**Product: two-arm robot for surgery on the retina**

**Who and why**
- An eye hospital's research department, which builds and services its own equipment, wants steadier instruments than a hand can hold.
- The surgeon works from a separate console. First use is research in a dry, clean room; five robots a year.

**What it must do**
- Hold two 25-gauge instruments in a 24 mm eye, through openings 17.4 mm apart. Both tips reach the back of the eye and come right out.
- Tilt each instrument ±40° in two directions about its opening, at 75°/s; withdraw at 40 mm/s; make a full turn.
- Lost motion at the tip: 0.05 mm at most.
- Push 5 N along the instrument, and report tissue force up to 1.5 N.
- Work against a drape dragging with 0.1 N, 120 mm above the opening.
- Close forceps by air without moving their tip. Instruments change by hand, without tools.
- When power is cut, stay put, yet let a hand draw an instrument out of the eye with under 5 N.

**Patient and setting up**
- Padded head support, at least 150 x 170 mm, for 100 N.
- Openings adjustable by hand from 145 to 185 mm above the pad, ±10 mm along the table and ±8 mm across.
- Settings hold against a 50 N sideways push on either arm's stand.
- Serves either eye; changed over with one hand key.

**Fits to**
- Operating table: two 18 mm pins, 408 mm between centres, pointing out of its head end. Reach beyond the table's end: 400 mm at most.
- A standard 25 x 10 mm accessory rail on each side, for 5 kg hanging 100 mm outside it.
- Console: five-pin M12 plug with 24 V for logic, 24 V through the stop button, return and an RS-485 pair; air at 2 bar.

**Limits**
- Mass 11 kg.
- 24 V, 20 W.

## Design

**A point that must not move**

The opening in the eye is the one place where the instrument may not push sideways. In a 24 mm eye, openings 17.4 mm apart lie 8.7 mm off the axis and 20.3 mm in front of the back wall, so the tip needs √(8.7² + 20.3²) = 22 mm. I give it 25 mm past the opening and 7 mm clear of it, a stroke of 32.

Software could hold the point still with ordinary joints. But if one axis stops 10 ms after its partner at 75°/s, an 80 mm link drags the wound by about 1 mm. A curved guide centred on the opening is safe, but 80° of arc at 130 mm radius is 182 mm of rail in the surgeon's view. I choose a double parallelogram. Two uprights stand on a body that turns about an axis through the opening (Phi). Their pivots are 107 apart, the front one 77 from the opening. Two links, 34 apart, carry the needle's carrier parallel to the uprights, so the needle tilts about the same point (Psi). The needle stands 21 ahead of the carrier's pivots, which equals the uprights' own offset; otherwise the point would wander.

**Balance before torque**

The drape asks for 0.1 N x 120 mm = 12 mNm. Weight asks for more. A 480 g counterweight, 52 mm below the rear pivot, balances the equivalent of 480 x 52 / 80.8 = 309 g at the uprights' tops. Without it, Phi at 45° would have to hold 0.17 Nm, and a power cut would drop the arm. It is tungsten alloy, 28 across and 42 long; steel of that length would be 43 across.

Phi has a 13 mm motor inside its hollow shaft, with a 100:1 strain wave gear. The motor's 3 mNm would give 0.3 Nm; after the gear's drag I count on 70 mNm. A planetary gear with 2° of backlash would lose 0.77 mm at 22 mm depth, against 0.05 allowed. The body runs on 15 mm bore bearings, 61 apart, preloaded with 20 N.

For Psi, a 3 mm screw of 1 mm lead lies across the parallelogram and changes the distance between its end pivots from 86 to 133 mm. Its lever is 34 mm at best and 19.3 at the +45° end. There the motor gives (1.2 - 0.3) mNm x 1.25 x 2π / 1 mm x 0.65 = 4.6 N, or 89 mNm. Backlash in the spur stage hardly matters, because the screw divides it.

**Needle, force and forceps**

The Z motor has 2 mNm. Less 0.5 for preload, drag and weight, its 1 mm screw gives 1.5 x 2π x 0.65 = 6.1 N. The Theta motor stays on the carrier and turns a long pinion, along which the carriage's idler slides; this keeps its weight off the moving carriage.

The force sensor sits between spindle and instrument. The instrument therefore sits in a ground taper on the measuring side, with its head 1 mm clear of the spindle. An acetal collet of four fingers takes it at about 4.5 N and should let go at about 8 N, above Z's rated 6.1 N.

The forceps' jaws are fixed and a tube slides 1 mm over them, so the tip stays where it is. A 10 mm piston at 2 bar gives 15.7 N; less 6.6 for the return spring and 1.5 for the seal, 7.6 N remain.

**Two arms round one head**

The eye lies to one side of the headrest, so the openings are 52 mm inside one end of the crossbar and 138 inside the other. Two low arms would put the far one through the patient's head. So one arm is tall and reaches over, with its Phi axis 12° down to the eye; the other stands beside the head and points 48° up. Both carry the same manipulator.

For the other eye the arms swap ends, each turned half round. Both bar ends have the same octagonal socket, and one M5 bolt draws the arm into two sloping flanks. The price: the openings' middle then lies 45 mm off centre instead of 42, so the head lies about 3.5 mm over.

The tall column rides on two 10 mm rods with ball bushes and lifts 50 mm; the short arm rides on two miniature rail guides and lifts 55. M6 screws set both and hold by their own friction. The crossbar slides ±10 through a stage that slides ±12 inside the headrest.

Each lever swings a cam that jams the bar on a brass sill, locking both directions at once. The 7.94 mm lever shaft is the spring: bent 0.7 mm over 178, it presses with 48 x 205 000 x 195 x 0.7 / 178³ = 240 N. At a friction of 0.15, the two sills hold 72 N.

**Making five a year**

Five a year pays for no moulds or dies. Structural pieces are mostly milled from 6061 aluminium, and the cutter sets their inside corner radii; most pins, shafts and screws are turned from 303 stainless; the side cover and small plates are laser-cut. The manipulators' aluminium is mostly anodised and the crossbar hard anodised, because it slides. Sliding or meshing partners are mostly brass or bronze. Motors, bearings, guides, sensors and connectors are bought. At each of its pivots a link turns on two flanged 3 mm bearings, preloaded by disc springs.

**Leads, assembly and service**

Logic and motors have separate 24 V feeds, so the stop button leaves the encoders counting. Each arm has one plug and one self-sealing air coupling in the headrest's side. Slack loops behind the arms cover their lift, and loops at the carrier cover Z and Psi. The supply board's inlet has six ways and its outlets five, so the 24 V plug doesn't fit an outlet.

The table beam gets its end pieces and rails first. The headrest is built aside, stage before bar, and screwed to it. Each Phi shaft gets its motor and front bearing on the bench, goes into its body ahead of the rear bearing, and has its neck bonded on last. Uprights, Psi drive, links and carrier follow, then boards and leads. The arms plug into the bar and the manipulators bolt onto the arms.

**Check against the brief**

- Reach and exit: met, 25 mm in and 7 mm out. Tilt: met, ±45° both ways about each arm's own middle, which leans 12° from vertical on the tall arm and 48° on the short one; how far both can tilt at once is to be tested. Full turn: met, Theta turns ±180°.
- Speed: met on paper. 40 mm/s is 2,400 rpm at the Z motor; 75°/s is at most about 3,340 rpm at the Psi motor and 1,250 at Phi's. The drives are rated for 50 mm/s, 90°/s in Psi and 180°/s in Phi.
- Lost motion: to be tested against 0.05 mm. Before that, the give of links, screws and gears under their own friction has to be worked out at the tip.
- Push: the drive gives 6.1 N; the collet's hold, about 8 N, is to be tested. Drape: met, 70 and 89 mNm against 12.
- Tissue force: the sensor reads to 2 N; drag of the air hose on the instrument is to be tested.
- Forceps: met, the jaws stand still. Tool-free change: met by the collet; its release force is to be tested.
- Power cut: there is no brake. Friction should hold the balanced axes, and Z should yield at about 2.5 N; to be tested.
- Pad: met, 172 x 188 mm. With 100 N at its far edge, 189 mm from the beam, and about 90 N of headrest and arms 90 mm out, the upper two M4 screws take (18.9 + 8.1) Nm / 60 mm / 2 = 225 N each. Even in stainless class 50 they yield only at 210 MPa x 8.78 mm² = 1,840 N.
- Adjustment: met, 140 to 189 mm high, ±12 along, ±10 across.
- 50 N push: 72 N of friction, and at the top of the raised tall arm, 50 x 0.334 = 16.7 Nm on a socket estimated at 25; to be tested.
- Either eye with one key: met, both arms' M5 bolts take a 4 mm key, and the rest unplugs by hand.
- M12 plug and 2 bar air: met, with five pins for the five lines and air couplings rated for 10 bar. Table pins: not shown yet. Bores of 18.0 mm would leave an 18 mm pin no play; at 18.4 mm they take pins 408 ± 0.4 mm apart, and the thumb screws take up the play. The pins' own tolerances aren't known and have to be asked of the hospital, so the fit is still to be tried on the table before release. Reach beyond the table: met, 329 mm to the knob and under 360 with an arm swung out.
- Accessory rails: met; 50 N x 124 mm = 6.2 Nm on two M6 screws a side. Over the spacers' 9 mm radius that pulls each with 344 N; a class 8.8 M6 yields at 12.9 kN.
- 24 V: met, the boards make the motors' 12 V and the logic's 3.3 V from it. 20 W: to be tested. The motors' ratings add up to 10.6 W, but all eight at their current limits would take 23 W. Each arm's controller therefore holds the sum of its four motors' currents to 0.7 A. At 12 V both arms then take 2 x 0.7 x 12 = 16.8 W, which leaves 3.2 W for the logic and the converters' losses.
- Mass: not shown, as an estimated 10.8 kg is too close to 11. A plain table beam would weigh 1,481 mm² x 454 mm x 2.7 g/cm³ = 1.8 kg and help to bring the robot to 12.1. Windows in its four walls save 0.86 kg; a 3 mm wall would save only 0.6 and leave the headrest's M4 screws little thread. Aluminium instead of steel for the accessory rails, their spacers and the height knobs saves 0.36 kg; windows in the beam's end pieces and a stage cover 13 mm deep instead of 19 save 0.13. Head, headrest and arms twist each half of the beam with (100 N x 233 mm + 90 N x 134 mm) / 2 = 17.7 Nm, which puts about 40 MPa on the corners beside the windows; 6061 yields at about 240. The whole robot is still to be weighed before release, as 10.8 is only an estimate. If it is over 11, the 12 mm back plate must be pocketed further.

A smaller weak spot stays open. The two pressed dowels in the tall arm's foot may each be 0.01 mm out of place against a press of 0.03. Their holes must therefore be reamed through foot and tongue together, with the M6 screw tight.

design.py (build123d, millimetres) builds the pieces and their assembly, and ends with product, the parts list, where each made piece names the folder of its shop programs. Its other words: bodies: what moves as one, the first standing still; joins: how the copies of a body hold; joints: a tree, each at 0 in the pose drawn; stops: copies that meet at the end of a range; loops: pins that close a linkage; couples: gears, screws, belts and cables; springs: their two ends; cables: drawn only; order: each copy with the way it comes from, and how far; show: about six seconds of the product at work; stands: false if it is held, hung or bolted down; mounted: what a wall, door or bench holds; bends: pressed aside as the other moves; carries: the load of its use; yearly: how many are made in a year; spec: the ratings, loads, sizes and flows of such a product; drives: what moves each axis; tools: tool points with their payload. Part 1 of 5:

FILE: design.py
"""Two-arm robot for surgery on the retina: headrest, hand-set stages, a tall and a short arm, and two like manipulators."""
from functools import cache
from math import acos, atan2, cos, degrees, hypot, pi, radians, sin, sqrt, tan

from build123d import *


COARSE = {1.6: 0.35, 2: 0.4, 2.5: 0.45, 3: 0.5, 4: 0.7, 5: 0.8, 6: 1}
CLEAR = {1.6: 1.8, 2: 2.2, 3: 3.4, 4: 4.5, 5: 5.5, 6: 6.6}
CAP_HEAD = {1.6: (3, 1.5), 2: (3.8, 1.5), 3: (5.5, 2.5), 4: (7, 3), 5: (8.5, 4), 6: (10, 5)}  # head, key
SET_KEY = {1.6: 0.7, 2: 0.9, 3: 1.5, 4: 2}
SIDES = (-1, 1)
X, Y, Z = Vector(1, 0, 0), Vector(0, 1, 0), Vector(0, 0, 1)


def thread(at, way, d, length, pitch=None, male=False, through=False):
    """A thread from its mouth along way."""
    ends = [[round(v, 3) for v in p] for p in (Vector(at), Vector(at) + way * length)]
    return {"male": male, "d": d, "pitch": pitch or COARSE[d], "from": ends[0], "to": ends[1], "through": through}


def polar(r, angle, centre=(0, 0)):
    return centre[0] + r * cos(radians(angle)), centre[1] + r * sin(radians(angle))


def both(half):
    """A symmetric outline from its half at positive second coordinates."""
    return [*half, *[(u, -v, *r) for u, v, *r in half[::-1] if v]]


def both_y(half):
    """A symmetric outline from its half at positive first coordinates."""
    return [*half, *[(-u, v, *r) for u, v, *r in half[::-1] if u]]


# ---- Linkage. X runs back along the Phi axis from the remote centre, Z up in the linkage's plane.
REACH, SPAN = 77, 107  # remote centre to the front pivot; front to rear pivot
RISE, CRANK, LINK_GAP = 78, 21, 34
UPRIGHT, LEAN = hypot(RISE, CRANK), degrees(atan2(CRANK, RISE))
SWING, DEEPEST, Z_TRAVEL, JAW_TRAVEL = 45, 25, 32, 1
CHEEK, PLAY, PILOT = 2.5, 0.5, 0.9
PIVOT_BEARING, NUT_BEARING = (3, 6, 2.5, 7.2), (5, 8, 2.5, 9.2)  # bore, outside, width, flange
SCREW_BEARING, THETA_BEARING = (2, 5, 2.3, 6.2), (8, 12, 2.5, 13.2)
PHI_FRONT_BEARING, PHI_REAR_BEARING, FLANGE = (15, 20, 3.5), (15, 24, 5), 0.6
LAYER = PLAY + CHEEK + FLANGE
PIVOT_WASHER, SQUEEZE = 0.4, 0.2  # the room for each pivot's spring washer; how much higher a spring washer stands when free
PIVOT_HEAD, PIVOT_DISC = 6, (3.2, 6, 0.12)  # the screw's head, and under it that washer's two discs: bore, outside, thickness
PILOTS = {-1: PILOT, 1: PILOT + PIVOT_WASHER}  # by side: the deeper one seats its screw's head on the bearing, the other leaves the washer its room
PIVOT_SHANKS, PIVOT_THREAD, SPACER_RING = (PILOTS[1] + LAYER, PILOTS[1] + 2 * LAYER), 3, (3.1, 4)
MODULE, LEAD, LEAD_SCREW_D, MOTOR_SHAFT, PHI_AXLE, PHI_AXLE_FLAT, END_PLAY = 0.3, 1, 3, 1.5, 3, 1.3, 0.2
PIN_D, PIN_HOLE, BONDED_2, BONDED_MOTOR = 2.38, 2.4, 2.02, 1.55  # a bonded pin and its hole; the holes for a bonded 2 mm shaft and for a motor's
TIGHT, LEAD_IN = 0.01, 0.3  # a bearing seat's interference and chamfer
HALL, HALL_WIRE, MAGNET, MAGNET_HOLE = (2.9, 1.6, 1.1), 0.25, (2, 1), 2.05  # a home switch in the SOT-23 case, its wires, and its magnet

# ---- Phi joint
BODY_R, BODY_REAR_R, BODY_END = 11.5, 17, 191
PHI_FRONT_X, PHI_REAR_X, PHI_MOTOR_D, PHI_MOTOR_L, DOG_X, DOG_D, DOG_BORE_L = 114.5, 175, 13, 46, 100, 8, 7.5
MOTOR_BORE, MOTOR_FLAT, DOG_FLAT, SHAFT_R, LEAD_WAY = PHI_MOTOR_D + 0.03, 6.2, 3.5, 8.5, 8  # the lead's plug passes its way
PHI_HOME_X, PHI_HOME_R, PHI_HOME_POCKET, TAIL_DIMPLE_R = 170, 7.2, 5, 4.8
PHI_STOP, STOP_X, STOP_TIP_R = SWING + 2, 163.5, 6.2  # the end stops lie just past the controller's range
STOP_SCREW, STOP_POINT = (4, 8), (2.5, 2)  # across and long, the dog point as ISO 4028 has it
STOP_GROOVE_HW, STOP_FLOOR, STOP_RELIEF_HW, STOP_RELIEF_R = 1.8, 5.3, 2.5, 7.9  # in the shaft: the point's groove, and room for the screw's shoulder
WAVE_WASHER, WAVE_ROOM = (17, 19.8, 1.2), 0.5  # bore, outside and free height; its 20 N beat the 7 N of weight along the short arm's axis at any tolerance
NECK_BORE = 12
TAIL_R = NECK_BORE / 2 - 0.02  # a slip fit, bonded with retaining compound, so that no press force passes through the bearings
BODY_PROFILE = [(0, REACH - 3.4), (BODY_R, REACH - 3.4), (BODY_R, 146), (BODY_REAR_R, 180), (BODY_REAR_R, BODY_END - 0.4), (BODY_REAR_R - 0.4, BODY_END),
                (12.4, BODY_END), (11.995, BODY_END - 0.7), (11.995, PHI_REAR_X + 6.3), (12.6, PHI_REAR_X + 6.3), (12.6, PHI_REAR_X + 5), (11.995, PHI_REAR_X + 5), (11.995, PHI_REAR_X), (10.5, PHI_REAR_X),
                (10.5, 153), (10.01, 150), (10.01, PHI_FRONT_X - WAVE_ROOM), (SHAFT_R, PHI_FRONT_X - WAVE_ROOM), (SHAFT_R, PHI_FRONT_X - 1), (DOG_D / 2, PHI_FRONT_X - 1), (DOG_D / 2, DOG_X - 1), (0, DOG_X - 1)]
BODY_NOSE = both([(REACH - 7, 0, 3.2), (REACH + 14.5, BODY_R + 0.5), (REACH + 14.5, 20), (BODY_END + 1, 20)])
DOG_SCREW_X, DOG_CLAMP_X, MOTOR_SCREW_X, NECK_X, TAIL_END, SEAT_X, SEAT_ANGLE = 103.5, 109.5, 128, 207, 219, 229, 48
SHAFT_PROFILE = [(MOTOR_BORE / 2, PHI_FRONT_X), (7.2, PHI_FRONT_X), (7.505, PHI_FRONT_X + 0.3), (7.505, PHI_FRONT_X + PHI_FRONT_BEARING[2]), (SHAFT_R, PHI_FRONT_X + PHI_FRONT_BEARING[2]), (SHAFT_R, PHI_REAR_X), (7.5, PHI_REAR_X),
                 (7.5, PHI_REAR_X + 4.5), (7.2, PHI_REAR_X + 4.8), (6.3, PHI_REAR_X + 4.8), (6.3, PHI_REAR_X + 6.8), (7, PHI_REAR_X + 6.8), (7, 190), (TAIL_R, 191), (TAIL_R, TAIL_END - 0.5), (5.5, TAIL_END), (LEAD_WAY / 2, TAIL_END),
                 (LEAD_WAY / 2, PHI_FRONT_X + PHI_MOTOR_L - 0.5), (MOTOR_BORE / 2, PHI_FRONT_X + PHI_MOTOR_L - 0.5)]
CONE_PROFILE = [(6.5, PHI_REAR_X + 5), (8.6, PHI_REAR_X + 5), (8.6, BODY_END + 0.6), (16, BODY_END + 0.6), (16.3, BODY_END + 0.9), (14.5, NECK_X), (6.5, NECK_X)]
NECK_R, NECK_REAR_R, NECK_REAR_X, NECK_DROP, NECK_SCREW_X = 14.5, 11.5, 237, 4.3, 210
SEAT = Pos(SEAT_X, 0, 0) * Rot(0, -SEAT_ANGLE, 0)  # the face on which a manipulator sits on its arm
SEAT_ENDS, SEAT_HW, SEAT_BOLT, SEAT_BOLT_Y, SEAT_BOLT_HEAD, SEAT_CABLE = (-26, 10), 12, (4, -5.5), 11.5, 9.5, -5
TONGUE_HW, TONGUE_DEPTH, SLOT_DEPTH = 5, 10.5, 14
NECK_BOTTOM = SEAT_ENDS[0] * sin(radians(SEAT_ANGLE))

# ---- Uprights and links, each from its lower or front pivot
REAR_T, LEG_IN, LEG_OUT, WEIGHT_DROP, WEIGHT_D = 11, 21, 25, 52, 28
PSI_HW = 8.5
REAR_CHEEK = PSI_HW + PLAY
REAR_FRONT = both_y([(0, 41, 6), (13.5, 30, 20), (LEG_IN, 8, 20), (LEG_IN, -58.5), (LEG_OUT, -58.5), (LEG_OUT, 19), (14, 62), (REAR_CHEEK + CHEEK, 62), (REAR_CHEEK + CHEEK, 86),
                     (REAR_CHEEK, 86), (REAR_CHEEK, 52, 7)])
REAR_SIDE = both_y([(REAR_T / 2, -58.5), (REAR_T / 2, 62), (4.6, UPRIGHT + 4.6, 4.5)])
REAR_RECESS, REAR_RECESS_DEPTH = (-3.7, 3.7, 60, 75, 1.7), 0.7  # in each cheek, under the top pivot
FRONT_HW, FRONT_FOOT_HW = 24, BODY_R + PLAY + CHEEK
FRONT_SIDE = [(-6.6, -5, 5), (3, -5, 3), (6, 2, 4.2), (21, 16), (21, 27.5, 4.2), (24, 30.5), (24, 81, 2.5), (14.7, 81), (1.5, 68), (1.5, 38)]  # inside corners R4.2
FRONT_PLAN = both([(-8, FRONT_FOOT_HW), (4.5, FRONT_FOOT_HW), (18.5, FRONT_HW), (25, FRONT_HW)])
FRONT_ROOM, FRONT_ROOM_Z, SCOOP_TOP = both([(3, 11.7, 4.2), (12.3, 18, 4.2), (22.5, 18, 4.2)]), 44, 47
PSI_MAGNET = (20, 21, 81)  # on the front upright's top
PSI_HOME = (REACH + PSI_MAGNET[0] - CRANK, PSI_MAGNET[1])  # over it, under the upper link's deck
FRONT_FACET, FRONT_RAKE, FRONT_WALL = (41, 2.2, 8.5), 10.5, -3.8  # facet: slope, offset, width
CARRIER_HW = 9.5
NOSE_IN, MID_IN, TAIL_IN = CARRIER_HW + PLAY, FRONT_HW + PLAY, PSI_HW + LAYER + PLAY
LINK_L = REACH + SPAN
UPPER_SIDE = [(-10.4, -4.5, 4.45), (69, -4.5), (72.5, -8), (83, -8), (87, -4.5), (LINK_L + 4, -4.5), (LINK_L + 5, -3), (LINK_L + 13.5, -3, 1), (LINK_L + 13.5, 3.2, 1),
              (LINK_L + 5, 3.2), (LINK_L + 2.5, 6.6), (88, 8.7), (2, 8.7)]
UPPER_PLAN = both([(-8, NOSE_IN + CHEEK), (6, NOSE_IN + CHEEK), (67, MID_IN + CHEEK), (87.5, MID_IN + CHEEK), (176, TAIL_IN + CHEEK), (LINK_L + 14, TAIL_IN + CHEEK)])
UPPER_FORKS = (36, 169.5)  # the front one leaves the force sensor's lead 4 of room behind the bumper at the end of Psi
UPPER_ROOM = both([(UPPER_FORKS[0] + 1.5, 18.4, 2.5), (63, MID_IN, 2.5), (95, MID_IN, 2.5), (172, 14.1, 2.5), (177, TAIL_IN), (LINK_L + 20, TAIL_IN)])
UPPER_BAYS = [(both([(5, NOSE_IN), (UPPER_FORKS[0], 18.1, 2.5)]), 7.7), (both([UPPER_ROOM[0], (63, MID_IN, 2.5), (90, MID_IN, 2.5)]), 7.7),
              (both([(91.5, MID_IN, 2.5), (95, MID_IN, 2.5), (126, 20.3, 2.5)]), 6.9), (both([(127.5, 20.1, 2.5), (163, 15.3, 2.5)]), 6.1)]  # outline, ceiling
UPPER_WINDOWS, DECK_WINDOW_HW = [(54, 88), (93.5, 124), (129.5, 161)], 11  # under the board
UPPER_RIB_Z, BOARD_HOLES, BOARD_Z = 2.5, (48.3, 166), 10.2
BOARD_SEATS = (8.7, 6.7)
LONG_SOCKET_X, LONG_SOCKET_Y = 113, 9.9
LINK_PLUGS = {"z": (60, 5.2), "theta": (60, -5.2), "phi": (159.5, 5.5), "psi": (159.5, -5.5), "supply": (151.5, 0)}
LINK_BOARD = (44, 172, 12, 1.2)  # from, to, half width, thickness
LOWER_IN = FRONT_HW + LAYER + PLAY
LOWER_SIDE = both([(-4.3, 4.3, 4.29), (REACH + 4.3, 4.3, 4.29)])
LOWER_PLAN = both([(-5, NOSE_IN + CHEEK), (6, NOSE_IN + CHEEK), (69, LOWER_IN + CHEEK), (83, LOWER_IN + CHEEK)])
LOWER_ROOMS = [both([(-9, NOSE_IN), (5, NOSE_IN, 2.5), (28, 16.2, 2.5)]), both([(29.5, 17.7, 2.5), (35.5, 19.4, 2.5)]), both([(37, 19.9, 2.5), (65.7, LOWER_IN, 2.5), (90, LOWER_IN)])]  # the first rib clears that lead too, and the second the front upright
STRUT_L, PSI_SCREW_ENDS = 70, (63, 140)
STRUT_SIDE = both([(-4.2, 4.2, 4.19), (4.5, 4.2), (8, 3.5), (STRUT_L, 2.7)])
STRUT_PLAN = both([(-5, MID_IN + CHEEK), (12, MID_IN + CHEEK), (56, 6), (64, 3.5), (STRUT_L, 3.5)])
STRUT_ROOM = both([(-9, MID_IN), (11.4, MID_IN, 2.5), (56.5, 3, 2.5)])

# ---- Psi drive, from the top rear pivot along the screw
NUT_TEETH, PINION_TEETH, PSI_MOTOR_L = 50, 40, 20
PSI_DROP = MODULE * (NUT_TEETH + PINION_TEETH) / 2
PSI_BLOCK, PSI_PLATE, PSI_GEARS, CAP_ENDS, CAP_R = (-4.5, 8, 5.5), 4, (9.4, 12.2), (8, 17), (9.3, 7.8)
CAP_SCREWS, GEAR_ROOMS = [(s * 6.7, -7.8) for s in SIDES], [MODULE * (count + 2) + 0.8 for count in (NUT_TEETH, PINION_TEETH)]
TUBE_PROFILE = [(1.75, 14.5), (3.2, 14.5), (3.48, 15), (3.48, CAP_ENDS[1]), (8.6, CAP_ENDS[1]), (8.6, 17.4), (2.75, 21.5), (2.75, 59.2), (2.45, 59.5), (0, 59.5), (0, 56), (1.75, 56)]
BRACKET_T, BRACKET_R, BRACKET_Z, BRACKET_HOLES, BRIDGE = 0.76, 0.8, -13.5, (7.3, 11.3), (26, 35)
BRACKET_WING = [(BRIDGE[0], BRACKET_Z + BRACKET_R + BRACKET_T), (BRIDGE[1], BRACKET_Z + BRACKET_R + BRACKET_T), (BRIDGE[1], -2.5, 2), (21, -2), (15, 3.2, 1), (5.2, 3.2, 1), (5.2, -4, 1), (17, -6), (BRIDGE[0], -10)]

# ---- Carrier, from the remote centre along the needle
CARRIER_X, CARRIER_TOP, FOOT_TOP, STEP_X, STEP_HW = (18.8, 33.5), 128, 32, 23.5, 8.7
CARRIER_SIDE = [(7.8, 28), (20, 28), (31, 37, 4.2), (CARRIER_X[1], 37), (CARRIER_X[1], CARRIER_TOP), (CARRIER_X[0], CARRIER_TOP), (CARRIER_X[0], 35.8), (16.6, 35.8), (16.6, FOOT_TOP), (9.2, FOOT_TOP)]  # inside corner R4.2
CHANNEL = (5.5, 32.3, 34.3, 122.4)  # half width, floor, from, to
CHANNEL_BAYS, CHANNEL_RIB = [(7.4, 53, 66.5), (7.4, 82, 91.5), (3.5, 115, 126.8)], (30.3, 104.5, 110.3)  # half width, from, to; the bumper's rib
SHAFT_X, SHAFT_Y = 12.6, 4.2
Z_SCREW, THETA_SHAFT = (SHAFT_X, -SHAFT_Y), (SHAFT_X, SHAFT_Y)
Z_TEETH, Z_MOTOR_L, Z_ENCODER_L, THETA_MOTOR_L, THETA_ENCODER_L = 28, 26, 6.5, 16, 4
Z_MOTOR = (SHAFT_X + MODULE * Z_TEETH, -SHAFT_Y)
RAIL_X, RAIL_IN, RAIL_Y, RAIL_ENDS, RAIL_SCREWS = 16, 5.1, 7.4, (36, 104), (39.5, 70, 99.5)
SLIDER_X, SLIDER_ENDS = (15.8, 20.5), (47.6, 72.5)
RAIL_DOWELS, RAIL_DOWEL, HEAD_DOWEL, CARRIAGE_DOWEL, DOWEL_SEAT = (50.5, 94), 2, 3, 2.5, 1.5  # two pins in the +Y rail; rings round the screws, and how deep they sit
Z_MAGNET, Z_HOME_X, Z_HOME_WAY = (2.8, 53.5), 22.1, 120.5
FOOT_SCREW, SENSOR_PLUG_Z = (18.5, 32), 116
Z_SPRING, Z_JOURNAL = (2.2, 3.1, 2.6), (1.99, 5.6)  # bore, outside and fitted length of the screw's preload spring; the journal that slides in the lower bearing
PLATE_TOP, HOUSING_TOP, HOUSING_ROOM, BOSS_TOP, THETA_SEAT = 132, 144, 139.5, 149, 143
LUG_Z, Z_HUB_D = 137.5, 3.2
PLATE_POCKET = [(16.8, -8.5, 2.5), (26.5, -8.5, 2.5), (26.5, -3), (31, -3, 2.5), (31, 8.5, 2.5), (25.2, 8.5, 2.5), (25.2, 3.3), (16.8, 3.3, 2.5)]
Z_GEARS, GEAR_ROOM, WIRE_TOP, HOUSING_ROOMS = (132.4, 134.8), 135.3, 135.2, (9.7, 7.6)
HEAD_HALF = 10
HEAD_PLAN = both([(6.6, 7), (9.6, HEAD_HALF), (32.5, HEAD_HALF, 1.5)])
HEAD_SCREWS, AIR_TOP, AIR_Z, COUPLING_SCREW_Z = ((29.3, -6), (22.3, 6.2)), (29, 2.5), 138, 136.8
HOLDER_ENDS, HOLDER_SCREW = (109, 127.2), (21.2, 118)
HOLDER_HW, PLATE_SCREW = 9.3, (21.8, 130.2)
HOLDER_PLAN = both([(9.6, 7.2, 2), (18.7, 7.2), (18.7, 9.55), (23.3, 9.55), (23.3, 11.5), (9, 11.5), (6.8, HOLDER_HW), (-4.5, HOLDER_HW), (-6, 7.8), (-6, 7.1), (7.2, 7.1, 7)])
HOLDER_CUTS = [[(-7, 108), (1.8, 108), (1.8, 119.5), (-2.2, 119.5), (-2.2, 111.5), (-7, 111.5)], [(-7, 126), (6.8, 126), (6.8, 129), (-7, 129)]]
BUMPER_SIDE = [(23.6, 95.5, 0.6), (26, 95.5, 1), (36.3, 105.8, 1), (36.3, 110, 1), (23.6, 110, 0.6)]
BUMPER_HW, BUMPER_SCREW_Z, BUMPER_SEAT = 12.5, 107.4, 34.7
HEAD_BOARD, HEAD_BOARD_AT, HEAD_SPACER = (12.4, 23.4, 0.8), (29.8, 122.4), 1.5  # two rigid boards
HEAD_BOARD_HOLE, HEAD_PLUGS = -8.5, {"link": -0.65, "sensors": 3.2, "motor": 9.25}
FLEX_SOCKET, FLEX_SLOT, FLEX_W, FLEX_T = (9.5, 4.4, 2), (1, 3), 4.5, 0.25  # an FFC socket of 8 ways at 0.5 pitch; its slot's height and depth; the flat lead in it
HEAD_BOARD_FACE, FLEX_X = STEP_HW + HEAD_SPACER + HEAD_BOARD[2], [HEAD_BOARD_AT[0] + s * FLEX_W / 2 for s in SIDES]
FLEX_Y, FLEX_END = HEAD_BOARD_FACE + FLEX_SLOT[0], HEAD_BOARD_AT[1] + HEAD_PLUGS["motor"] + FLEX_SOCKET[1] / 2 - FLEX_SLOT[1]
THETA_PLUG, WIRE_PLUG = (21.5, -HEAD_HALF - FLEX_T, 138.3), (9, 5.5, 4.5)  # the socket on the head flex; a wire-to-wire plug

# ---- Carriage, Theta module and instrument, with the tip DRAWN_DEPTH past the remote centre
DRAWN_DEPTH, NEEDLE_D, CONE_Z = 14, 0.5, 16
RING_R, RING_ENDS, CARRIAGE_X, CARRIAGE_HW = 8.2, (47.6, 52.6), 9.4, 7.8
CARRIAGE_SCREWS, CARRIAGE_SCREW_Y, NUT_ENDS, NUT_SCREW_Z, LEAF_T = (55.3, 70.3), -0.3, (74, 82), 78, 0.3
CARRIAGE_WINDOW = [(10.7, 60, 1), (14.7, 57.3, 1), (14.7, 68.3, 1), (10.7, 65.6, 1)]  # corners R1
THETA_TEETH, IDLER_TEETH, WIRE_TEETH, WIRE_SHIFT, THETA_GEAR = 48, 17, 12, 0.33, (45.1, 46.7)
IDLER_R, WIRE_R = MODULE * (THETA_TEETH + IDLER_TEETH) / 2, MODULE * ((IDLER_TEETH + WIRE_TEETH) / 2 + WIRE_SHIFT)
IDLER = polar(IDLER_R, degrees(atan2(SHAFT_Y, SHAFT_X) - acos((IDLER_R ** 2 + SHAFT_X ** 2 + SHAFT_Y ** 2 - WIRE_R ** 2) / (2 * IDLER_R * hypot(SHAFT_X, SHAFT_Y)))))
IDLER_ENDS, IDLER_BORE, WIRE_TEETH_ENDS = (THETA_GEAR[0], RING_ENDS[0] - 0.1), PIN_D + 0.03, (FOOT_TOP + FLANGE + 0.5, CARRIER_TOP - FLANGE - 0.5)
SENSOR_ENDS, SENSOR_RECESS, SPINDLE_TOP, RING_PITCH = (39.7, THETA_GEAR[0]), 1.1, 54.9, 0.35
SLIP_RING, SLIP_TAB, SLIP_ANGLE = (11.5, 42.5, 44.9), (7.8, 10), 40  # bore, from, to; the radii of its tab, and where that stands
SPANNER_R, THETA_HOME = 6.1, (CARRIAGE_X - HALL[1] / 2, 2.9, 53.7)  # the switch lies face up on a ledge, level with the magnet (south pole up), whose return field is 13 mT there
TAPER_ENDS, TAPER_R, TAPER, KEY_Z, KEYWAY = (37, 42.3), 2.5, 0.05, 38.3, (1.7, 2.05, 40)  # the instrument's seat, 1 in 10; its keyway's width, floor and end
STEM_R, SPINDLE_R = TAPER_R + TAPER * (TAPER_ENDS[1] - TAPER_ENDS[0]), 2.95
SPINDLE_PROFILE = [(SPINDLE_R, 42.5), (3.75, 42.5), (4, 42.75), (4, 44.3), (3.7, 44.3), (3.7, THETA_GEAR[0]), (7.5, THETA_GEAR[0]), (7.5, THETA_GEAR[1]), (4.6, THETA_GEAR[1]), (4.6, RING_ENDS[0] - FLANGE),
                   (4, RING_ENDS[0] - FLANGE), (4, SPINDLE_TOP - 0.25), (3.75, SPINDLE_TOP), (SPINDLE_R, SPINDLE_TOP)]
SLEEVE_R, FINGER_ROOM, COLLET_GROOVE = 5.6, 4, (34.25, 35.35)  # outside; the radius into which the collet's fingers open; the groove for its barb
SLEEVE_PROFILE = [(FINGER_ROOM, 26.8), (5.2, 26.8), (SLEEVE_R, 27.2), (SLEEVE_R, SENSOR_ENDS[0]), (3.7, SENSOR_ENDS[0]), (3.7, 40.5), (4, 40.5), (4, 42.05), (3.75, TAPER_ENDS[1]), (STEM_R, TAPER_ENDS[1]), (TAPER_R, TAPER_ENDS[0]), (3.5, TAPER_ENDS[0]),
                  (3.5, COLLET_GROOVE[1]), (3.65, COLLET_GROOVE[1]), (3.65, COLLET_GROOVE[0]), (3.5, COLLET_GROOVE[0]), (3.5, 33.5), (FINGER_ROOM, 32.6)]
BEAD_ENDS, BEAD_R, GROOVE_R, SHANK_R, BEAD_FLANK = (27.45, 27.95), 2.1, 2.15, 2.48, tan(radians(40))
GROOVE_ENDS = [z + 0.2 for z in BEAD_ENDS]  # the beads ride on the middle of the groove's lower flank, and draw the taper home
COLLET_PROFILE = [(BEAD_R + (BEAD_ENDS[0] - 27) * BEAD_FLANK, 27), (3.2, 27), (3.2, 34.3), (3.62, 34.3), (3.62, 34.8), (3.52, 35.3), (3.52, 36.6), (3.3, 37), (2.55, 37),
                  (2.55, BEAD_ENDS[1] + (2.55 - BEAD_R) / BEAD_FLANK), (BEAD_R, BEAD_ENDS[1]), (BEAD_R, BEAD_ENDS[0])]
COLLET_SLIT, FINGER_ROOT = 1, 34.2
JAW_ROOT, TUBE_MOUTH, TUBE_BORE, JAW_W, ANCHOR_TOP = 3.6 - DRAWN_DEPTH, 2 - DRAWN_DEPTH, 0.4, 0.2, 26
HEAD_GAP = 1  # under the instrument's head: its only seat is the sleeve's ground taper, on the measuring side of the force sensor
HEAD_ENDS, CYLINDER_FLOOR, PISTON_ENDS, ROD_END, VENT_Z, HOSE_D, HOSE_SEAT = (SPINDLE_TOP + HEAD_GAP, 64.3), 56.8, (60.1, 62.8), 22.5, 57.7, 1.8, 70.5
INSTRUMENT_PROFILE = [(0.275, CONE_Z), (0.7, CONE_Z), (SHANK_R, 20), (SHANK_R, GROOVE_ENDS[0] - (SHANK_R - GROOVE_R) / BEAD_FLANK), (GROOVE_R, GROOVE_ENDS[0]), (GROOVE_R, GROOVE_ENDS[1]),
                      (SHANK_R, GROOVE_ENDS[1] + (SHANK_R - GROOVE_R) / BEAD_FLANK), (SHANK_R, TAPER_ENDS[0] - (TAPER_R - SHANK_R) / TAPER), (STEM_R, TAPER_ENDS[1]),
                      (STEM_R, HEAD_ENDS[0]), (6.7, HEAD_ENDS[0]), (7, HEAD_ENDS[0] + 0.3), (7, HEAD_ENDS[1]),
                      (5.2, HEAD_ENDS[1]), (5, HEAD_ENDS[1] - 0.4), (5, CYLINDER_FLOOR), (1.55, CYLINDER_FLOOR), (1.55, ROD_END - JAW_TRAVEL), (0.275, ROD_END - JAW_TRAVEL)]
CAP_TOP, CAP_RECESS = 66.4, (8, 0.3)  # the recess lets the air at the piston's whole face
CAP_PROFILE = [(0.6, PISTON_ENDS[1] + CAP_RECESS[1]), (CAP_RECESS[0] / 2, PISTON_ENDS[1] + CAP_RECESS[1]), (CAP_RECESS[0] / 2, PISTON_ENDS[1]), (4.8, PISTON_ENDS[1]), (4.98, PISTON_ENDS[1] + 0.3),
               (4.98, HEAD_ENDS[1]), (7, HEAD_ENDS[1]), (7, CAP_TOP - 1), (6, CAP_TOP), (2.2, CAP_TOP), (1.7, 72), (1.45, 72.5), (1.45, 76.4), (1.35, 76.5), (0.925, 76.5), (0.925, HOSE_SEAT), (0.6, HOSE_SEAT)]
SIDE_PORT, SIDE_PORT_DEPTH, ROD_SEAT = (0, 4), 2.4, (1.55, 1.7)

# ---- Headrest and stages, in the product's frame
REST_HW, REST_Y, REST_Z, REST_WALL, REST_TOP_T, BACK_Y, BACK_BOTTOM, PAD_T = 91, (-100, 78), (129, 179), 4, 3.5, 90, 20, 6
FRONT_WALL_T, STAGE_HL, STAGE_HW, Y_TRAVEL, X_TRAVEL = 10, 33, 64, 12, 10  # travels
RIB_Y, RIB_T, RIB_Z, REAR_RIB, REST_SCREWS = STAGE_HL + Y_TRAVEL, 4, 149, 66, [(x, 168) for x in (-70, 0, 70)]
ROD_X, ROD_Z, ROD_ENDS, KNOB_Z, LOCK_X, LOCK_Z, LOCK_D, LOCK_SWING = 40, 140, (-96, 86), 116, 81, 143.5, 7.938, 28
BAR_HW, BAR_Z, BAR_ENDS = 23, (83.3, 110.3), (-105.5, 102)
TENON_L, TENON_HW, TENON_HH, TENON_FLANK, TENON_PLAY = 18, 10, 9, 6, 0.1  # an octagon, alike at both ends of the bar
TENON_Z, TENON_BOLT_X, TENON_BOLT_Y = sum(BAR_Z) / 2, 6.5, 17.5  # its bolt draws it into the V of the mortise's two rear flanks, which leaves no play and holds 25 N m
TENON_BOLTS = [end - s * TENON_BOLT_X for s, end in zip(SIDES, BAR_ENDS)]
CHEEK_T, CHEEK_SCREWS, WINDOW_HL, PAD_Z = 6.35, (32, 75, 120), 37, 75
ARM_SOCKET, ARM_AIR, ARM_SOCKET_D, ARM_PLUG_L, AIR_PLUG_L = (63, 86), (49, 86), 9, 27, 19  # where an arm's lead and hose plug into either side plate
REST_DOWELS, CHEEK_DOWEL_Z, DOWEL_L, PAD_BED = [(s * 35, 168) for s in SIDES], 100, 12, 0.2
BACK_DOWELS = [*REST_DOWELS, *[(s * (REST_HW - CHEEK_T / 2), CHEEK_DOWEL_Z) for s in SIDES]]
CHEEK_SIDE = [(-44, REST_Z[0]), (-44, 66, 4), (20, 52), (REST_Y[1] - 12, BACK_BOTTOM), (REST_Y[1], BACK_BOTTOM), (REST_Y[1], REST_Z[0])]
AIR_PORTS = [(s * 66, 112) for s in SIDES]
BACK_SCREWS = [(s * 72, z) for s in SIDES for z in (52, 80)]
NOSE_Y, BARREL_Y, BARREL_D, NOSE_Z, COVER_Z = -88, -113, 24, (100.5, 122), 70
COVER_SCREWS = [(s * 56, t * 27) for s in SIDES for t in SIDES]
RACK_MODULE, RACK_PINION, RACK_L, RACK_W, RACK_BOTTOM, RACK_SCREWS = 0.8, 18, 56, 6, 99.5, (-21, 21)
RACK_PITCH_Z, RACK_GAPS = KNOB_Z - RACK_MODULE * RACK_PINION / 2, 10
SPINDLE_D, SPINDLE_BORE, NUT_L, KNOB_FLAT, KNOB_FLAT_L = 6.35, 6.5, 12, 2.7, 4.4
X_KNOB, Y_KNOB, Y_SCREW_ENDS, Y_NUT_Y, PINION_BORE = (36, 8), (38, 17, 12.5), (-133.2, 84), 64, 7  # knobs: across, long, depth of the bore
PINION_RELIEF = (7.5, -66)  # across, and where it ends
LEVER_R, LEVER_TIP_R, LEVER_L, LEVER_T, CAM_HW, CAM_W = 9.75, 3, 60, 10, 3.6, 12
HUB_PLATE_T, HUB_PLATE_R, EAR_R, EAR_REACH, EAR_ANGLES = 1.52, 9.5, 2.6, 13, (68, 170)  # the thrust plate behind each lever
LEVER_SCREWS, LEVER_Y = [polar(EAR_REACH, angle) for angle in EAR_ANGLES], REST_Y[0] - HUB_PLATE_T
CAM_TILT, CAM_OVER, CAM_HUB_R, CROSS_PIN, CROSS_PIN_HOLE, LOCK_FLAT = 13, 4, 5.8, (-6.3, 12), 2.97, 3.3
LOCK_CLIP_Y = BACK_Y + 0.8  # behind the friction washer
LOCK_BUSH, LOCK_WAY = (8, 10, 6), 8.6  # a short bush and the free hole behind it let the sprung shaft's ends tilt by 0.018, where they need 0.012
CAM_L = (LOCK_Z - BAR_Z[1] - CAM_HW) / cos(radians(CAM_TILT))
CAM_STOP_X = LOCK_X - CAM_L * sin(radians(CAM_TILT + LOCK_SWING)) - CAM_HW - 0.02

# ---- Table adapter; its side rails are the European 25 x 10 table rail. The pins of a table's head end differ by maker
ADAPTER_HL, ADAPTER_W, ADAPTER_H, ADAPTER_Z, ADAPTER_WALL, END_T, PLUG_L = 227, 88.9, 76.2, 17, 4.76, 7, 36
TABLE_PIN_X, TABLE_PIN_D, RAIL_SECTION, RAIL_L, RAIL_OUT, RAIL_Z, RAIL_BOLTS = 204, 18, (25, 10), 100, 248, 46, (-22, 22)
TABLE_PIN_Z, TABLE_PIN_PLAY, END_SCREW_X, END_SCREWS = -14, 0.4, 8, (-30, 30)
ADAPTER_WINDOWS = [(-184, -90), (-56, 56), (90, 184)]  # along the beam; the walls between them take the headrest's screws
ADAPTER = Pos(0, BACK_Y + ADAPTER_W / 2, ADAPTER_Z + ADAPTER_H / 2)

# ---- Arms. Each plugs into either end of the X bar, so that they swap sides for the other eye: one bolt, one plug and one air coupling each.
# Their lifts set both remote centres between 140 and 189 above the pad
PORT_CIRCLE = 17.4  # on which the two openings in the eye lie
TALL = dict(name="left", rcm=(33, 0, 324.5), flip=180, tilt=-12, psi=12, depth=14)
SHORT = dict(name="right", rcm=(TALL["rcm"][0] + PORT_CIRCLE, 0, 319), flip=0, tilt=SEAT_ANGLE, psi=-22.5, depth=12.5)
COLUMN_X, COLUMN_HW, COLUMN_Z, TALL_AXIS, TALL_RODS, TALL_LIFT = (-136.5, -106.5), 28, (122, 253), -126.5, 18, 50
COLUMN_ROOM, FOOT_BOLT, FOOT_TONGUE = 150, (-116.8, 112.7), (-121.5, 119)  # room and tongue
BALL_BUSH, BUSH_ZS, COLUMN_ROD_L, COLUMN_ROD_SEAT = (10, 17, 26), (28, 0.5), 125, 20
COLUMN_ROD_HOLES = {"press": (BALL_BUSH[0] - 0.03, COLUMN_ROD_SEAT + 1), "glue": (BALL_BUSH[0] + 0.2, COLUMN_ROD_SEAT)}  # the front rod is pressed; the rear one's epoxy cures with the column slid on, which aligns it
FOOT_DOWELS, FOOT_DOWEL, FOOT_DOWEL_HOLE = [(-111.5, 104.5), (-115, 89.5)], (5, 30), 4.97  # pressed through foot and tongue from behind, they fix the column's tilt
FOOT_DIMPLES = [(-130, 115.5, 4), (-124.6, 117.5, 2), (-110.5, 119.5, 2)]
HEAD_BOLTS, HEAD_HW, HORN_BASE, HORN_TIP = [(x, s * 23.8) for x in (-132.6, -110.4) for s in SIDES], 16, (25, 257), (7, 326.5)
C_OUTSIDE = [(COLUMN_X[0], COLUMN_Z[1]), (-158.6, COLUMN_Z[1]), (-236, 283.5, 42), (-241, 335, 32)]
C_INSIDE = [(-205.5, 333, 15), (-199, 304, 22), (-162, 289.5, 75), (COLUMN_X[0], 291.7)]
HORN_SIDE = [(COLUMN_X[0], COLUMN_Z[1]), (COLUMN_X[1], COLUMN_Z[1]), (-105.5, 299, 62), (-61, 325), (-60.2, 331), (-62, 331.3), (-63.2, 328.8, 3.25), (-84, 333.2, 3), (-101, 297.5, 64), (COLUMN_X[0], 291.7)]  # the notch behind the lip R3.25
SHORT_X, SHORT_HW, SHORT_Z, WING_X, WING_HW, SHORT_AXIS, SHORT_RAILS, SHORT_LIFT = (103.5, 128), 30, (56.4, 149.4), 142, 17, 114.5, 17.5, 55
POST_X, POST_HW, POST_TOP, SHELF, SHELF_Z, ARM_NUT_Z, ARM_STOP_Z = (BAR_ENDS[1], 108), 27.5, 141.4, (121.5, 7), 62.4, 67, 138
ARM_RAIL, ARM_BLOCK, ARM_GUIDE_H = (9, 6.5, 84), (20, 8, 28.9), 10  # MGN9C: wide, high, long
ARM_RAIL_PLAY = 0.2  # each rail is screwed down against its seat's outer wall, and is so far clear of the inner one
ARM_RAIL_X, ARM_RAIL_TOP = POST_X[1] + ARM_GUIDE_H, SHORT_Z[0] + ARM_RAIL[2]
ARM_RAIL_SCREWS, ARM_RAIL_SEAT = [SHORT_Z[0] + 12 + 20 * k for k in range(4)], ARM_RAIL_X - 3
ARM_BLOCK_SCREWS, POST_SEAT = [(s * 7.5, ARM_RAIL_TOP - ARM_BLOCK[2] / 2 + t * 5) for s in SIDES for t in SIDES], POST_X[0] + 2.5
HORN_GAP, HORN_LUG, HORN_BOLT, WEIGHT_SWEEP = 25.6, (110.5, 156.5), (107, 153), 69.2
SHORT_HORN_SIDE = [(SHORT_X[0], SHORT_Z[1]), (124, SHORT_Z[1]), (112.4, 195), (111.2, 231), (104, 238.8), (103.4, 241), (102, 240.4), (100.6, 236.5), (102.6, 218), (102.6, 170)]
SHORT_HORN_FRONT = both_y([(SHORT_HW, SHORT_Z[1]), (SHORT_HW, 172), (7, 220), (7, 245)])
WING_SIDE = [(SHORT_X[0], SHORT_Z[0]), (SHORT_X[1], SHORT_Z[0]), (WING_X, 59.5), (162, 59.5, 14), (233.5, 116, 15), (214.7, 148.8), (178.7, 148.8), (178, 112.3, 20), (149, 112.3, 14), (124, 144), (124, SHORT_Z[1]), (SHORT_X[0], SHORT_Z[1])]
COVER_T = 1.21
COVER_SIDE = [(WING_X + 0.5, 60.3, 2), (161.7, 60.3, 13), (232.4, 116.2, 14), (219.8, 138.4, 1), (179.3, 138.4, 1), (178.8, 111.5, 20.8), (WING_X + 0.5, 111.5, 1)]
COVER_HOLES = [(146.4, 108.5), (171.5, 111.5), (182.3, 135.5), (200.6, 135.5), (217.6, 135.5), (216.5, 107.6), (195, 90.6), (172.9, 73.2), (146.4, 63.8), (146.4, 86.3)]
WING_ROOM, WING_FLOOR = [(150, 66, 4.2), (159, 66, 4.2), (223, 115.7, 8), (219, 131.5, 4.2), (186, 131.5, 4.2), (184, 116, 8), (172, 106, 8), (150, 105, 4.2)], 13.5
SUPPLY_BOARD, SUPPLY_HOLES, SOCKET, WING_CABLE = (48, 22, 1.6), (-20.5, 20.5), (206, 117.5), (157, 98.7)
SUPPLY_PLUGS = {"in": (16, 7.2), "right": (16, -7.2), "left": (-16, -7.2)}
SUPPLY = Pos(176.4, WING_FLOOR - 4, 94.9) * Rot(0, -37.5, 0) * Rot(90, 0, 0)
HEIGHT_KNOB, HEIGHT_SCREW_Z, Y_KNOB_SCREW_Z = (23, 15.5, 11), 6, 5
Y_KNOB_FACE = BARREL_Y - X_KNOB[1] - 0.1
CLIP_X, CLIP_ZS, CLIP_WAYS, CLIP_RISE, WING_PANEL = -121.5, (235, 170), {"hose": (-2.6, 3.1), "supply": (2.6, 1.9)}, 2.8, 1.5


def base_of(arm):
    return Pos(arm["rcm"]) * Rot(0, 0, arm["flip"]) * Rot(0, arm["tilt"], 0)


def spot(frame, at):
    return (frame * Pos(Vector(at))).position


def heading(frame, way):
    return spot(frame, way) - frame.position


def seat_point(arm, along, up):
    p = spot(base_of(arm) * SEAT, (along, 0, up))
    return p.X, p.Z


def pivot_taps(x, z, half_width, wall=None):
    return [thread((x, s * (half_width - PILOTS[s]), z), -s * Y, 2, wall - PILOTS[s] if wall else PIVOT_THREAD + 0.8, through=bool(wall)) for s in SIDES]


SEAT_BOLT_X, _, SEAT_BOLT_Z = spot(SEAT, (SEAT_BOLT[0], 0, SEAT_BOLT[1]))

THREADS = {
    "Adapter beam": [thread((x, -ADAPTER_W / 2, z - ADAPTER.position.Z), Y, 4, ADAPTER_WALL, through=True) for x, z in BACK_SCREWS],
    "Adapter end": [*[thread((END_T, y, RAIL_Z - ADAPTER.position.Z), -X, 6, 14) for y in RAIL_BOLTS],
                    thread((TABLE_PIN_X - ADAPTER_HL, 0, ADAPTER_WALL + 0.1 - ADAPTER_H / 2), Z, 6, 11, through=True),
                    *[thread((-END_SCREW_X, y, ADAPTER_WALL + 0.1 - ADAPTER_H / 2), Z, 4, 8) for y in END_SCREWS]],
    "Headrest": [*[thread((x, REST_Y[1], z), -Y, 4, 8.5) for x, z in REST_SCREWS], *[thread((s * (LOCK_X + x), REST_Y[0], LOCK_Z + z), Y, 2, 5) for s in SIDES for x, z in LEVER_SCREWS]],
    "Back plate": [thread((x, REST_Y[1], z), Y, 3, BACK_Y - REST_Y[1], through=True) for x, z in AIR_PORTS],
    "Side plate": [*[thread((0, REST_Y[1], z), -Y, 3, 9) for z in CHEEK_SCREWS], thread((CHEEK_T / 2, *ARM_AIR), -X, 3, CHEEK_T, through=True)],
    "Y stage": [thread((x, y, BAR_Z[0]), Z, 4, 9) for x, y in COVER_SCREWS],
    "X bar": [thread((x, RACK_W - BAR_HW, RACK_BOTTOM + 3), Y, 2, 5) for x in RACK_SCREWS],
    "Foot tongue": [thread((x, s * TENON_HW, z), -s * Y, d, 2 * TENON_HW, through=True) for s, d, (x, z) in ((-1, 6, FOOT_BOLT), (1, 5, (TENON_BOLTS[0], TENON_Z)))],
    "Arm post": [thread((TENON_BOLTS[1], TENON_HW, TENON_Z), -Y, 5, 2 * TENON_HW, through=True)],
    "Screw nut": [thread((0, 0, 0), Z, 6, NUT_L, through=True)],
    "Y screw": [thread((0, 0, Y_SCREW_ENDS[1]), -Z, 6, 34, male=True)],
    "Column screw": [thread((0, 0, COLUMN_ROOM + TALL_LIFT + 7), -Z, 6, TALL_LIFT + 32, male=True)],
    "Arm screw": [thread((0, 0, ARM_NUT_Z + NUT_L + SHORT_LIFT), -Z, 6, NUT_L + SHORT_LIFT + 1, male=True)],
    "Y knob": [thread((0, Y_KNOB[0] / 2, Y_KNOB_SCREW_Z), -Y, 3, (Y_KNOB[0] - SPINDLE_BORE) / 2 + 0.5, through=True)],
    "X knob": [thread((0, X_KNOB[0] / 2, X_KNOB[1] / 2), -Y, 3, X_KNOB[0] / 2 - 5.5, through=True)],
    "Height knob": [thread((0, 11, HEIGHT_SCREW_Z), -Y, 3, 8.3, through=True)],
    "Lever": [thread((0, -3.5, LEVER_R), -Z, 4, 6.4, through=True)],
    "Column": [thread((x, y, COLUMN_Z[1]), -Z, 3, 7) for x, y in HEAD_BOLTS],
    "Short arm": [*[thread((x, -WING_HW, z), Y, 1.6, 3.6) for x, z in COVER_HOLES], *[thread((HORN_BOLT[0], s * (HORN_GAP - 0.05), HORN_BOLT[1]), -s * Y, 3, 7.5) for s in SIDES],
                  *[thread(spot(SUPPLY, (x, 0, -4)), Y, 2, WING_HW - WING_FLOOR, through=True) for x in SUPPLY_HOLES],
                  *[thread((ARM_RAIL_X, s * SHORT_RAILS, z), X, 3, 6) for s in SIDES for z in ARM_RAIL_SCREWS]],
    "Neck": [thread((SEAT_BOLT_X, -TONGUE_HW, SEAT_BOLT_Z), Y, 5, 2 * TONGUE_HW, through=True), thread((NECK_SCREW_X, 0, NECK_BOTTOM), Z, 3, -NECK_BOTTOM - 5.7, through=True)],
    "Neck cone": [thread((PHI_REAR_X + 5, 0, 0), X, 14, 13, 1)],
    "Drive dog": [thread((DOG_CLAMP_X, 0, DOG_D / 2), -Z, 1.6, 2.8, through=True)],
    "Phi shaft": [thread((191, 0, 0), -X, 14, 9.2, 1, male=True), thread((MOTOR_SCREW_X, 0, SHAFT_R), -Z, 2, 2.1, through=True)],
    "Phi body": [*pivot_taps(REACH, 0, BODY_R), *pivot_taps(LINK_L, 0, BODY_REAR_R, 5.1), thread((DOG_SCREW_X, 0, -BODY_R), Z, 3, 7.8, through=True),
                 thread((STOP_X, 0, -14.5), Z, STOP_SCREW[0], 4.3, through=True)],
    "Front upright": [*pivot_taps(CRANK, RISE, FRONT_HW), *pivot_taps(CRANK, RISE - LINK_GAP, FRONT_HW)],
    "Upper link": [*[thread((x, 0, z), -Z, 2, z - 2.5, through=True) for x, z in zip(BOARD_HOLES, BOARD_SEATS)],
                   *[thread((LINK_L + x, s * (TAIL_IN + CHEEK), 0), -s * Y, 1.6, CHEEK, through=True) for x in BRACKET_HOLES for s in SIDES]],
    "Strut": [thread((STRUT_L, 0, 0), -X, 3, 8)],
    "Psi housing": [*pivot_taps(0, 0, PSI_HW, 4.8), thread((PSI_PLATE, 0, -PSI_DROP), X, 7, PSI_BLOCK[1] - PSI_PLATE, 0.5, through=True)],
    "Gear cap": [thread((CAP_ENDS[0], y, z), X, 1.6, 4.6) for y, z in CAP_SCREWS],
    "Carrier": [*pivot_taps(CRANK, RISE, CARRIER_HW, 4.3), *pivot_taps(CRANK, RISE - LINK_GAP, CARRIER_HW, 4.3), *[thread((CARRIER_X[0], s * RAIL_Y, z), X, 1.6, 3.5) for s in SIDES for z in RAIL_SCREWS],
                *[thread((x, y, CARRIER_TOP - DOWEL_SEAT), -Z, 2, 4.6) for x, y in HEAD_SCREWS], *[thread((x, s * CARRIER_HW, z), -s * Y, 1.6, CARRIER_HW - CHANNEL[0], through=True) for s in SIDES for x, z in (HOLDER_SCREW,)],
                *[thread((HEAD_BOARD_AT[0], s * STEP_HW, HEAD_BOARD_AT[1] + HEAD_BOARD_HOLE), -s * Y, 1.6, STEP_HW - CHANNEL[0] + 0.2, through=True) for s in SIDES],
                thread((CARRIER_X[1], 0, BUMPER_SCREW_Z), -X, 1.6, CARRIER_X[1] - CHANNEL_RIB[0], through=True), thread((FOOT_SCREW[0], CARRIER_HW, FOOT_SCREW[1]), -Y, 1.6, 3.3)],
    "Bearing plate": [thread((PLATE_SCREW[0], s * HEAD_HALF, PLATE_SCREW[1]), -s * Y, 1.6, depth, through=True) for s, depth in ((-1, 1.5), (1, 3.1))],
    "Gear housing": [thread((*Z_MOTOR, HOUSING_TOP), -Z, 7, HOUSING_TOP - HOUSING_ROOM, 0.5, through=True), thread((*THETA_SHAFT, THETA_SEAT), -Z, 5, THETA_SEAT - HOUSING_ROOM, 0.5, through=True),
                     thread((*AIR_TOP, HOUSING_TOP), -Z, 3, 3.4), thread((32.5, AIR_TOP[1], AIR_Z), -X, 3, 3.2), *[thread((SHAFT_X, s * HEAD_HALF, COUPLING_SCREW_Z), -s * Y, 2, d, through=True) for s, d in ((1, 2.4), (-1, 2.6))]],
    "Shaft coupling": [thread((0, 2.75, COUPLING_SCREW_Z), -Y, 1.6, 5.5, through=True)],
    "Theta spindle": [thread((0, 0, 42.5), Z, 8, 1.8, RING_PITCH, male=True), thread((0, 0, SPINDLE_TOP), -Z, 8, 1.9, RING_PITCH, male=True)],
    "Spindle nut": [thread((0, 0, RING_ENDS[1] + FLANGE), Z, 8, SPINDLE_TOP - RING_ENDS[1] - FLANGE, RING_PITCH, through=True)],
    "Clamp sleeve": [thread((0, 0, TAPER_ENDS[1]), -Z, 8, 1.8, RING_PITCH, male=True), thread((SLEEVE_R, 0, KEY_Z), -X, 1.6, 3.2, through=True)],
    **{name: [thread((0, 0, -shank - PIVOT_THREAD), Z, 2, PIVOT_THREAD - 0.8, male=True)] for name, shank in zip(("Pivot screw", "Long pivot screw"), PIVOT_SHANKS)},
}
NUT_THREAD = [thread((CARRIAGE_X, CARRIAGE_SCREW_Y, NUT_SCREW_Z), X, 1.6, 4.4)]
SLIDER_THREADS = [thread((SLIDER_X[0] + DOWEL_SEAT, CARRIAGE_SCREW_Y, z), X, 1.6, SLIDER_X[1] - SLIDER_X[0] - DOWEL_SEAT, through=True) for z in CARRIAGE_SCREWS]
BLOCK_THREADS = [thread((POST_X[1], y, z), X, 3, 3.3) for y, z in ARM_BLOCK_SCREWS]
WEIGHT_THREADS = [thread((0, 0, s * LEG_IN), -s * Z, 3, 7) for s in SIDES]

CUT, KEEP = Mode.SUBTRACT, Mode.INTERSECT


def outline(plane, corners):
    """A sketch through corners (u, v), or (u, v, radius) where the corner is rounded."""
    runs = []
    for before, corner, after in zip(corners[-1:] + corners[:-1], corners, corners[1:] + corners[:1]):
        p = Vector(*corner[:2])
        a, b = (Vector(*before[:2]) - p).normalized(), (Vector(*after[:2]) - p).normalized()
        half, r = radians(a.get_angle(b)) / 2, corner[2] if len(corner) > 2 else 0
        runs.append([p + a * (r / tan(half)), p + (a + b).normalized() * (r / sin(half) - r), p + b * (r / tan(half))] if r else [p])
    with BuildSketch(plane) as sketch:
        with BuildLine():
            for run, following in zip(runs, runs[1:] + runs[:1]):
                if len(run) == 3:
                    ThreePointArc(*run)
                if (run[-1] - following[0]).length > 1e-6:
                    Line(run[-1], following[0])
        make_face()
    return sketch.sketch


def side(corners, y0, y1, mode=Mode.ADD):
    """Extrudes an (x, z) outline from y0 to y1."""
    extrude(outline(Plane.XZ.offset(-y0), corners), y1 - y0, dir=Y, mode=mode)


def plan(corners, z0, z1, mode=Mode.ADD):
    """Extrudes an (x, y) outline from z0 to z1."""
    extrude(outline(Plane.XY.offset(z0), corners), z1 - z0, dir=Z, mode=mode)


def across(corners, x0, x1, mode=Mode.ADD):
    """Extrudes a (y, z) outline from x0 to x1."""
    extrude(outline(Plane.YZ.offset(x0), corners), x1 - x0, dir=X, mode=mode)


def oblong(u0, u1, v0, v1, r=0):
    return [(u0, v0, r), (u1, v0, r), (u1, v1, r), (u0, v1, r)]


def block(x0, x1, y0, y1, z0, z1, mode=Mode.ADD):
    with Locations(((x0 + x1) / 2, (y0 + y1) / 2, (z0 + z1) / 2)):
        Box(abs(x1 - x0), abs(y1 - y0), abs(z1 - z0), mode=mode)


def boss(at, way, d, length, mode=Mode.ADD):
    with Locations(Plane(Vector(at), z_dir=way)):
        Cylinder(d / 2, length, align=(Align.CENTER, Align.CENTER, Align.MIN), mode=mode)


def hole(at, way, d, depth):
    boss(at, way, d, depth, CUT)


def bore(at, way, d, depth, mouths=1):
    """A hole that fits, with a lead-in at its mouth or at both ends."""
    hole(at, way, d, depth)
    for mouth, inward in ((Vector(at), way), (Vector(at) + way * depth, -way))[:mouths]:
        with Locations(Plane(mouth, z_dir=inward)):
            Cone(d / 2 + LEAD_IN, d / 2, LEAD_IN, align=(Align.CENTER, Align.CENTER, Align.MIN), mode=CUT)


def cross_hole(x, z, d):
    hole((x, -40, z), Y, d, 80)


def pivot_seats(x, z, half_width):
    bore((x, -half_width, z), Y, PIVOT_BEARING[1] - TIGHT, 2 * half_width, 2)


def tapped(threads):
    """Tapped holes at their major diameter; the tap drill goes two pitches deeper in a blind one."""
    for t in THREADS[threads] if isinstance(threads, str) else threads:
        if not t["male"]:
            run = Vector(t["to"]) - Vector(t["from"])
            hole(Vector(t["from"]) - run.normalized() * 0.3 * t["through"], run, t["d"], run.length + 0.3 * t["through"])
            if not t["through"]:
                hole(t["from"], run, t["d"] - t["pitch"], run.length + 2 * t["pitch"])


def turned(profile, axis=Axis.Z, mode=Mode.ADD):
    """Revolves (radius, length) corners."""
    revolve(outline(Plane.XZ if axis == Axis.Z else Plane((0, 0, 0), x_dir=Z, z_dir=Y), profile), axis, mode=mode)


def tube(inside, d, z0, z1, edge=0.0):
    """The profile of a ring, with its outer edges chamfered."""
    rim = [(d / 2 - edge, z0), (d / 2, z0 + edge), (d / 2, z1 - edge), (d / 2 - edge, z1)] if edge else [(d / 2, z0), (d / 2, z1)]
    return [(inside / 2, z0), *rim, (inside / 2, z1)]


def teeth(count, z0, z1, module=MODULE, shift=0.0):
    """Involute teeth of 20 degrees about Z, the first on X, with a tenth of the module as backlash."""
    r = module * count / 2
    base, root, tip = r * cos(radians(20)), r + module * (shift - 1.25), r + module * (shift + 1)
    involute = lambda a: tan(a) - a
    half = lambda q: degrees((pi / 2 - 0.05 + 2 * shift * tan(radians(20))) / count + involute(radians(20)) - involute(acos(min(base / q, 1))))
    start = max(base, root)
    with BuildSketch(Plane.XY.offset(z0)) as sketch:
        with BuildLine():
            for k in range(count):
                at = 360 * k / count
                for s in SIDES:
                    ThreePointArc(*[polar(q, at + s * half(q)) for q in (start, (start + tip) / 2, tip)])
                    if start > root:
                        Line(polar(root, at + s * half(start)), polar(start, at + s * half(start)))
                Line(polar(tip, at - half(tip)), polar(tip, at + half(tip)))
                Line(polar(root, at + half(start)), polar(root, at + 360 / count - half(start)))
        make_face()
    extrude(sketch.sketch, z1 - z0, dir=Z)


def pear(plane, r0, r1, apart):
    """Two circles, the second below the first, and their common tangents."""
    a = degrees(-atan2(r0 - r1, sqrt(apart ** 2 - (r0 - r1) ** 2)))
    with BuildSketch(plane) as sketch:
        with BuildLine():
            top = ThreePointArc(polar(r0, a), (0, r0), polar(r0, 180 - a))
            bottom = ThreePointArc(polar(r1, a, (0, -apart)), (0, -apart - r1), polar(r1, 180 - a, (0, -apart)))
            Line(top @ 0, bottom @ 0)
            Line(top @ 1, bottom @ 1)
        make_face()
    return sketch.sketch


def hexagon(plane, flats):
    with BuildSketch(plane) as sketch:
        RegularPolygon(flats / 2, 6, major_radius=False)
    return sketch.sketch


# ---- Table adapter

def make_adapter_beam():
    with BuildPart() as p:
        across(oblong(-ADAPTER_W / 2, ADAPTER_W / 2, -ADAPTER_H / 2, ADAPTER_H / 2), -ADAPTER_HL, ADAPTER_HL)
        w, h = ADAPTER_W / 2 - ADAPTER_WALL, ADAPTER_H / 2 - ADAPTER_WALL
        across(oblong(-w, w, -h, h), -ADAPTER_HL, ADAPTER_HL, CUT)
        for x0, x1 in ADAPTER_WINDOWS:
            side(oblong(x0, x1, -25, 25, 6), -ADAPTER_W / 2, ADAPTER_W / 2, CUT)
            plan(oblong(x0, x1, -31, 31, 6), -ADAPTER_H / 2, ADAPTER_H / 2, CUT)
        for s in SIDES:
            hole((s * TABLE_PIN_X, 0, TABLE_PIN_Z), Y, TABLE_PIN_D + 1, ADAPTER_W)
            hole((s * TABLE_PIN_X, 0, 0), -Z, CLEAR[6], ADAPTER_H)
            for y in END_SCREWS:
                hole((s * (ADAPTER_HL - END_SCREW_X), y, 0), -Z, CLEAR[4], ADAPTER_H)
        tapped("Adapter beam")
    return p.part


def make_adapter_end():
    """End cap, with a plug in the beam that takes one of the table's pins."""
    w, h = ADAPTER_W / 2 - ADAPTER_WALL - 0.1, ADAPTER_H / 2 - ADAPTER_WALL - 0.1
    with BuildPart() as p:
        across(oblong(-ADAPTER_W / 2, ADAPTER_W / 2, -ADAPTER_H / 2, ADAPTER_H / 2, 1.5), 0, END_T)
        across(oblong(-w, w, -h, 1, 2), -PLUG_L, 0)
        across(oblong(-34, 34, 6, 30, 6), 0, END_T, CUT)  # a lightening window
        hole((TABLE_PIN_X - ADAPTER_HL, -w, TABLE_PIN_Z), Y, TABLE_PIN_D + TABLE_PIN_PLAY, 2 * w)
        tapped("Adapter end")
    return p.part


def make_side_rail():
    with BuildPart() as p:
        side(oblong(0, RAIL_SECTION[1], -RAIL_SECTION[0] / 2, RAIL_SECTION[0] / 2), -RAIL_L / 2, RAIL_L / 2)
        for y in RAIL_BOLTS:
            hole((0, y, 0), X, CLEAR[6], RAIL_SECTION[1])
            hole((RAIL_SECTION[1], y, 0), -X, 11, 6.5)
    return p.part


def make_rail_spacer():
    with BuildPart() as p:
        turned(tube(CLEAR[6], 18, 0, RAIL_OUT - ADAPTER_HL - END_T, 0.5))
    return p.part


# ---- Headrest and stages

def lock_seat(s, y, depth):
    hole((s * LOCK_X, y, LOCK_Z), Y, LOCK_WAY, depth)
    bore((s * LOCK_X, y, LOCK_Z), Y, LOCK_BUSH[1], LOCK_BUSH[2] + 0.6)
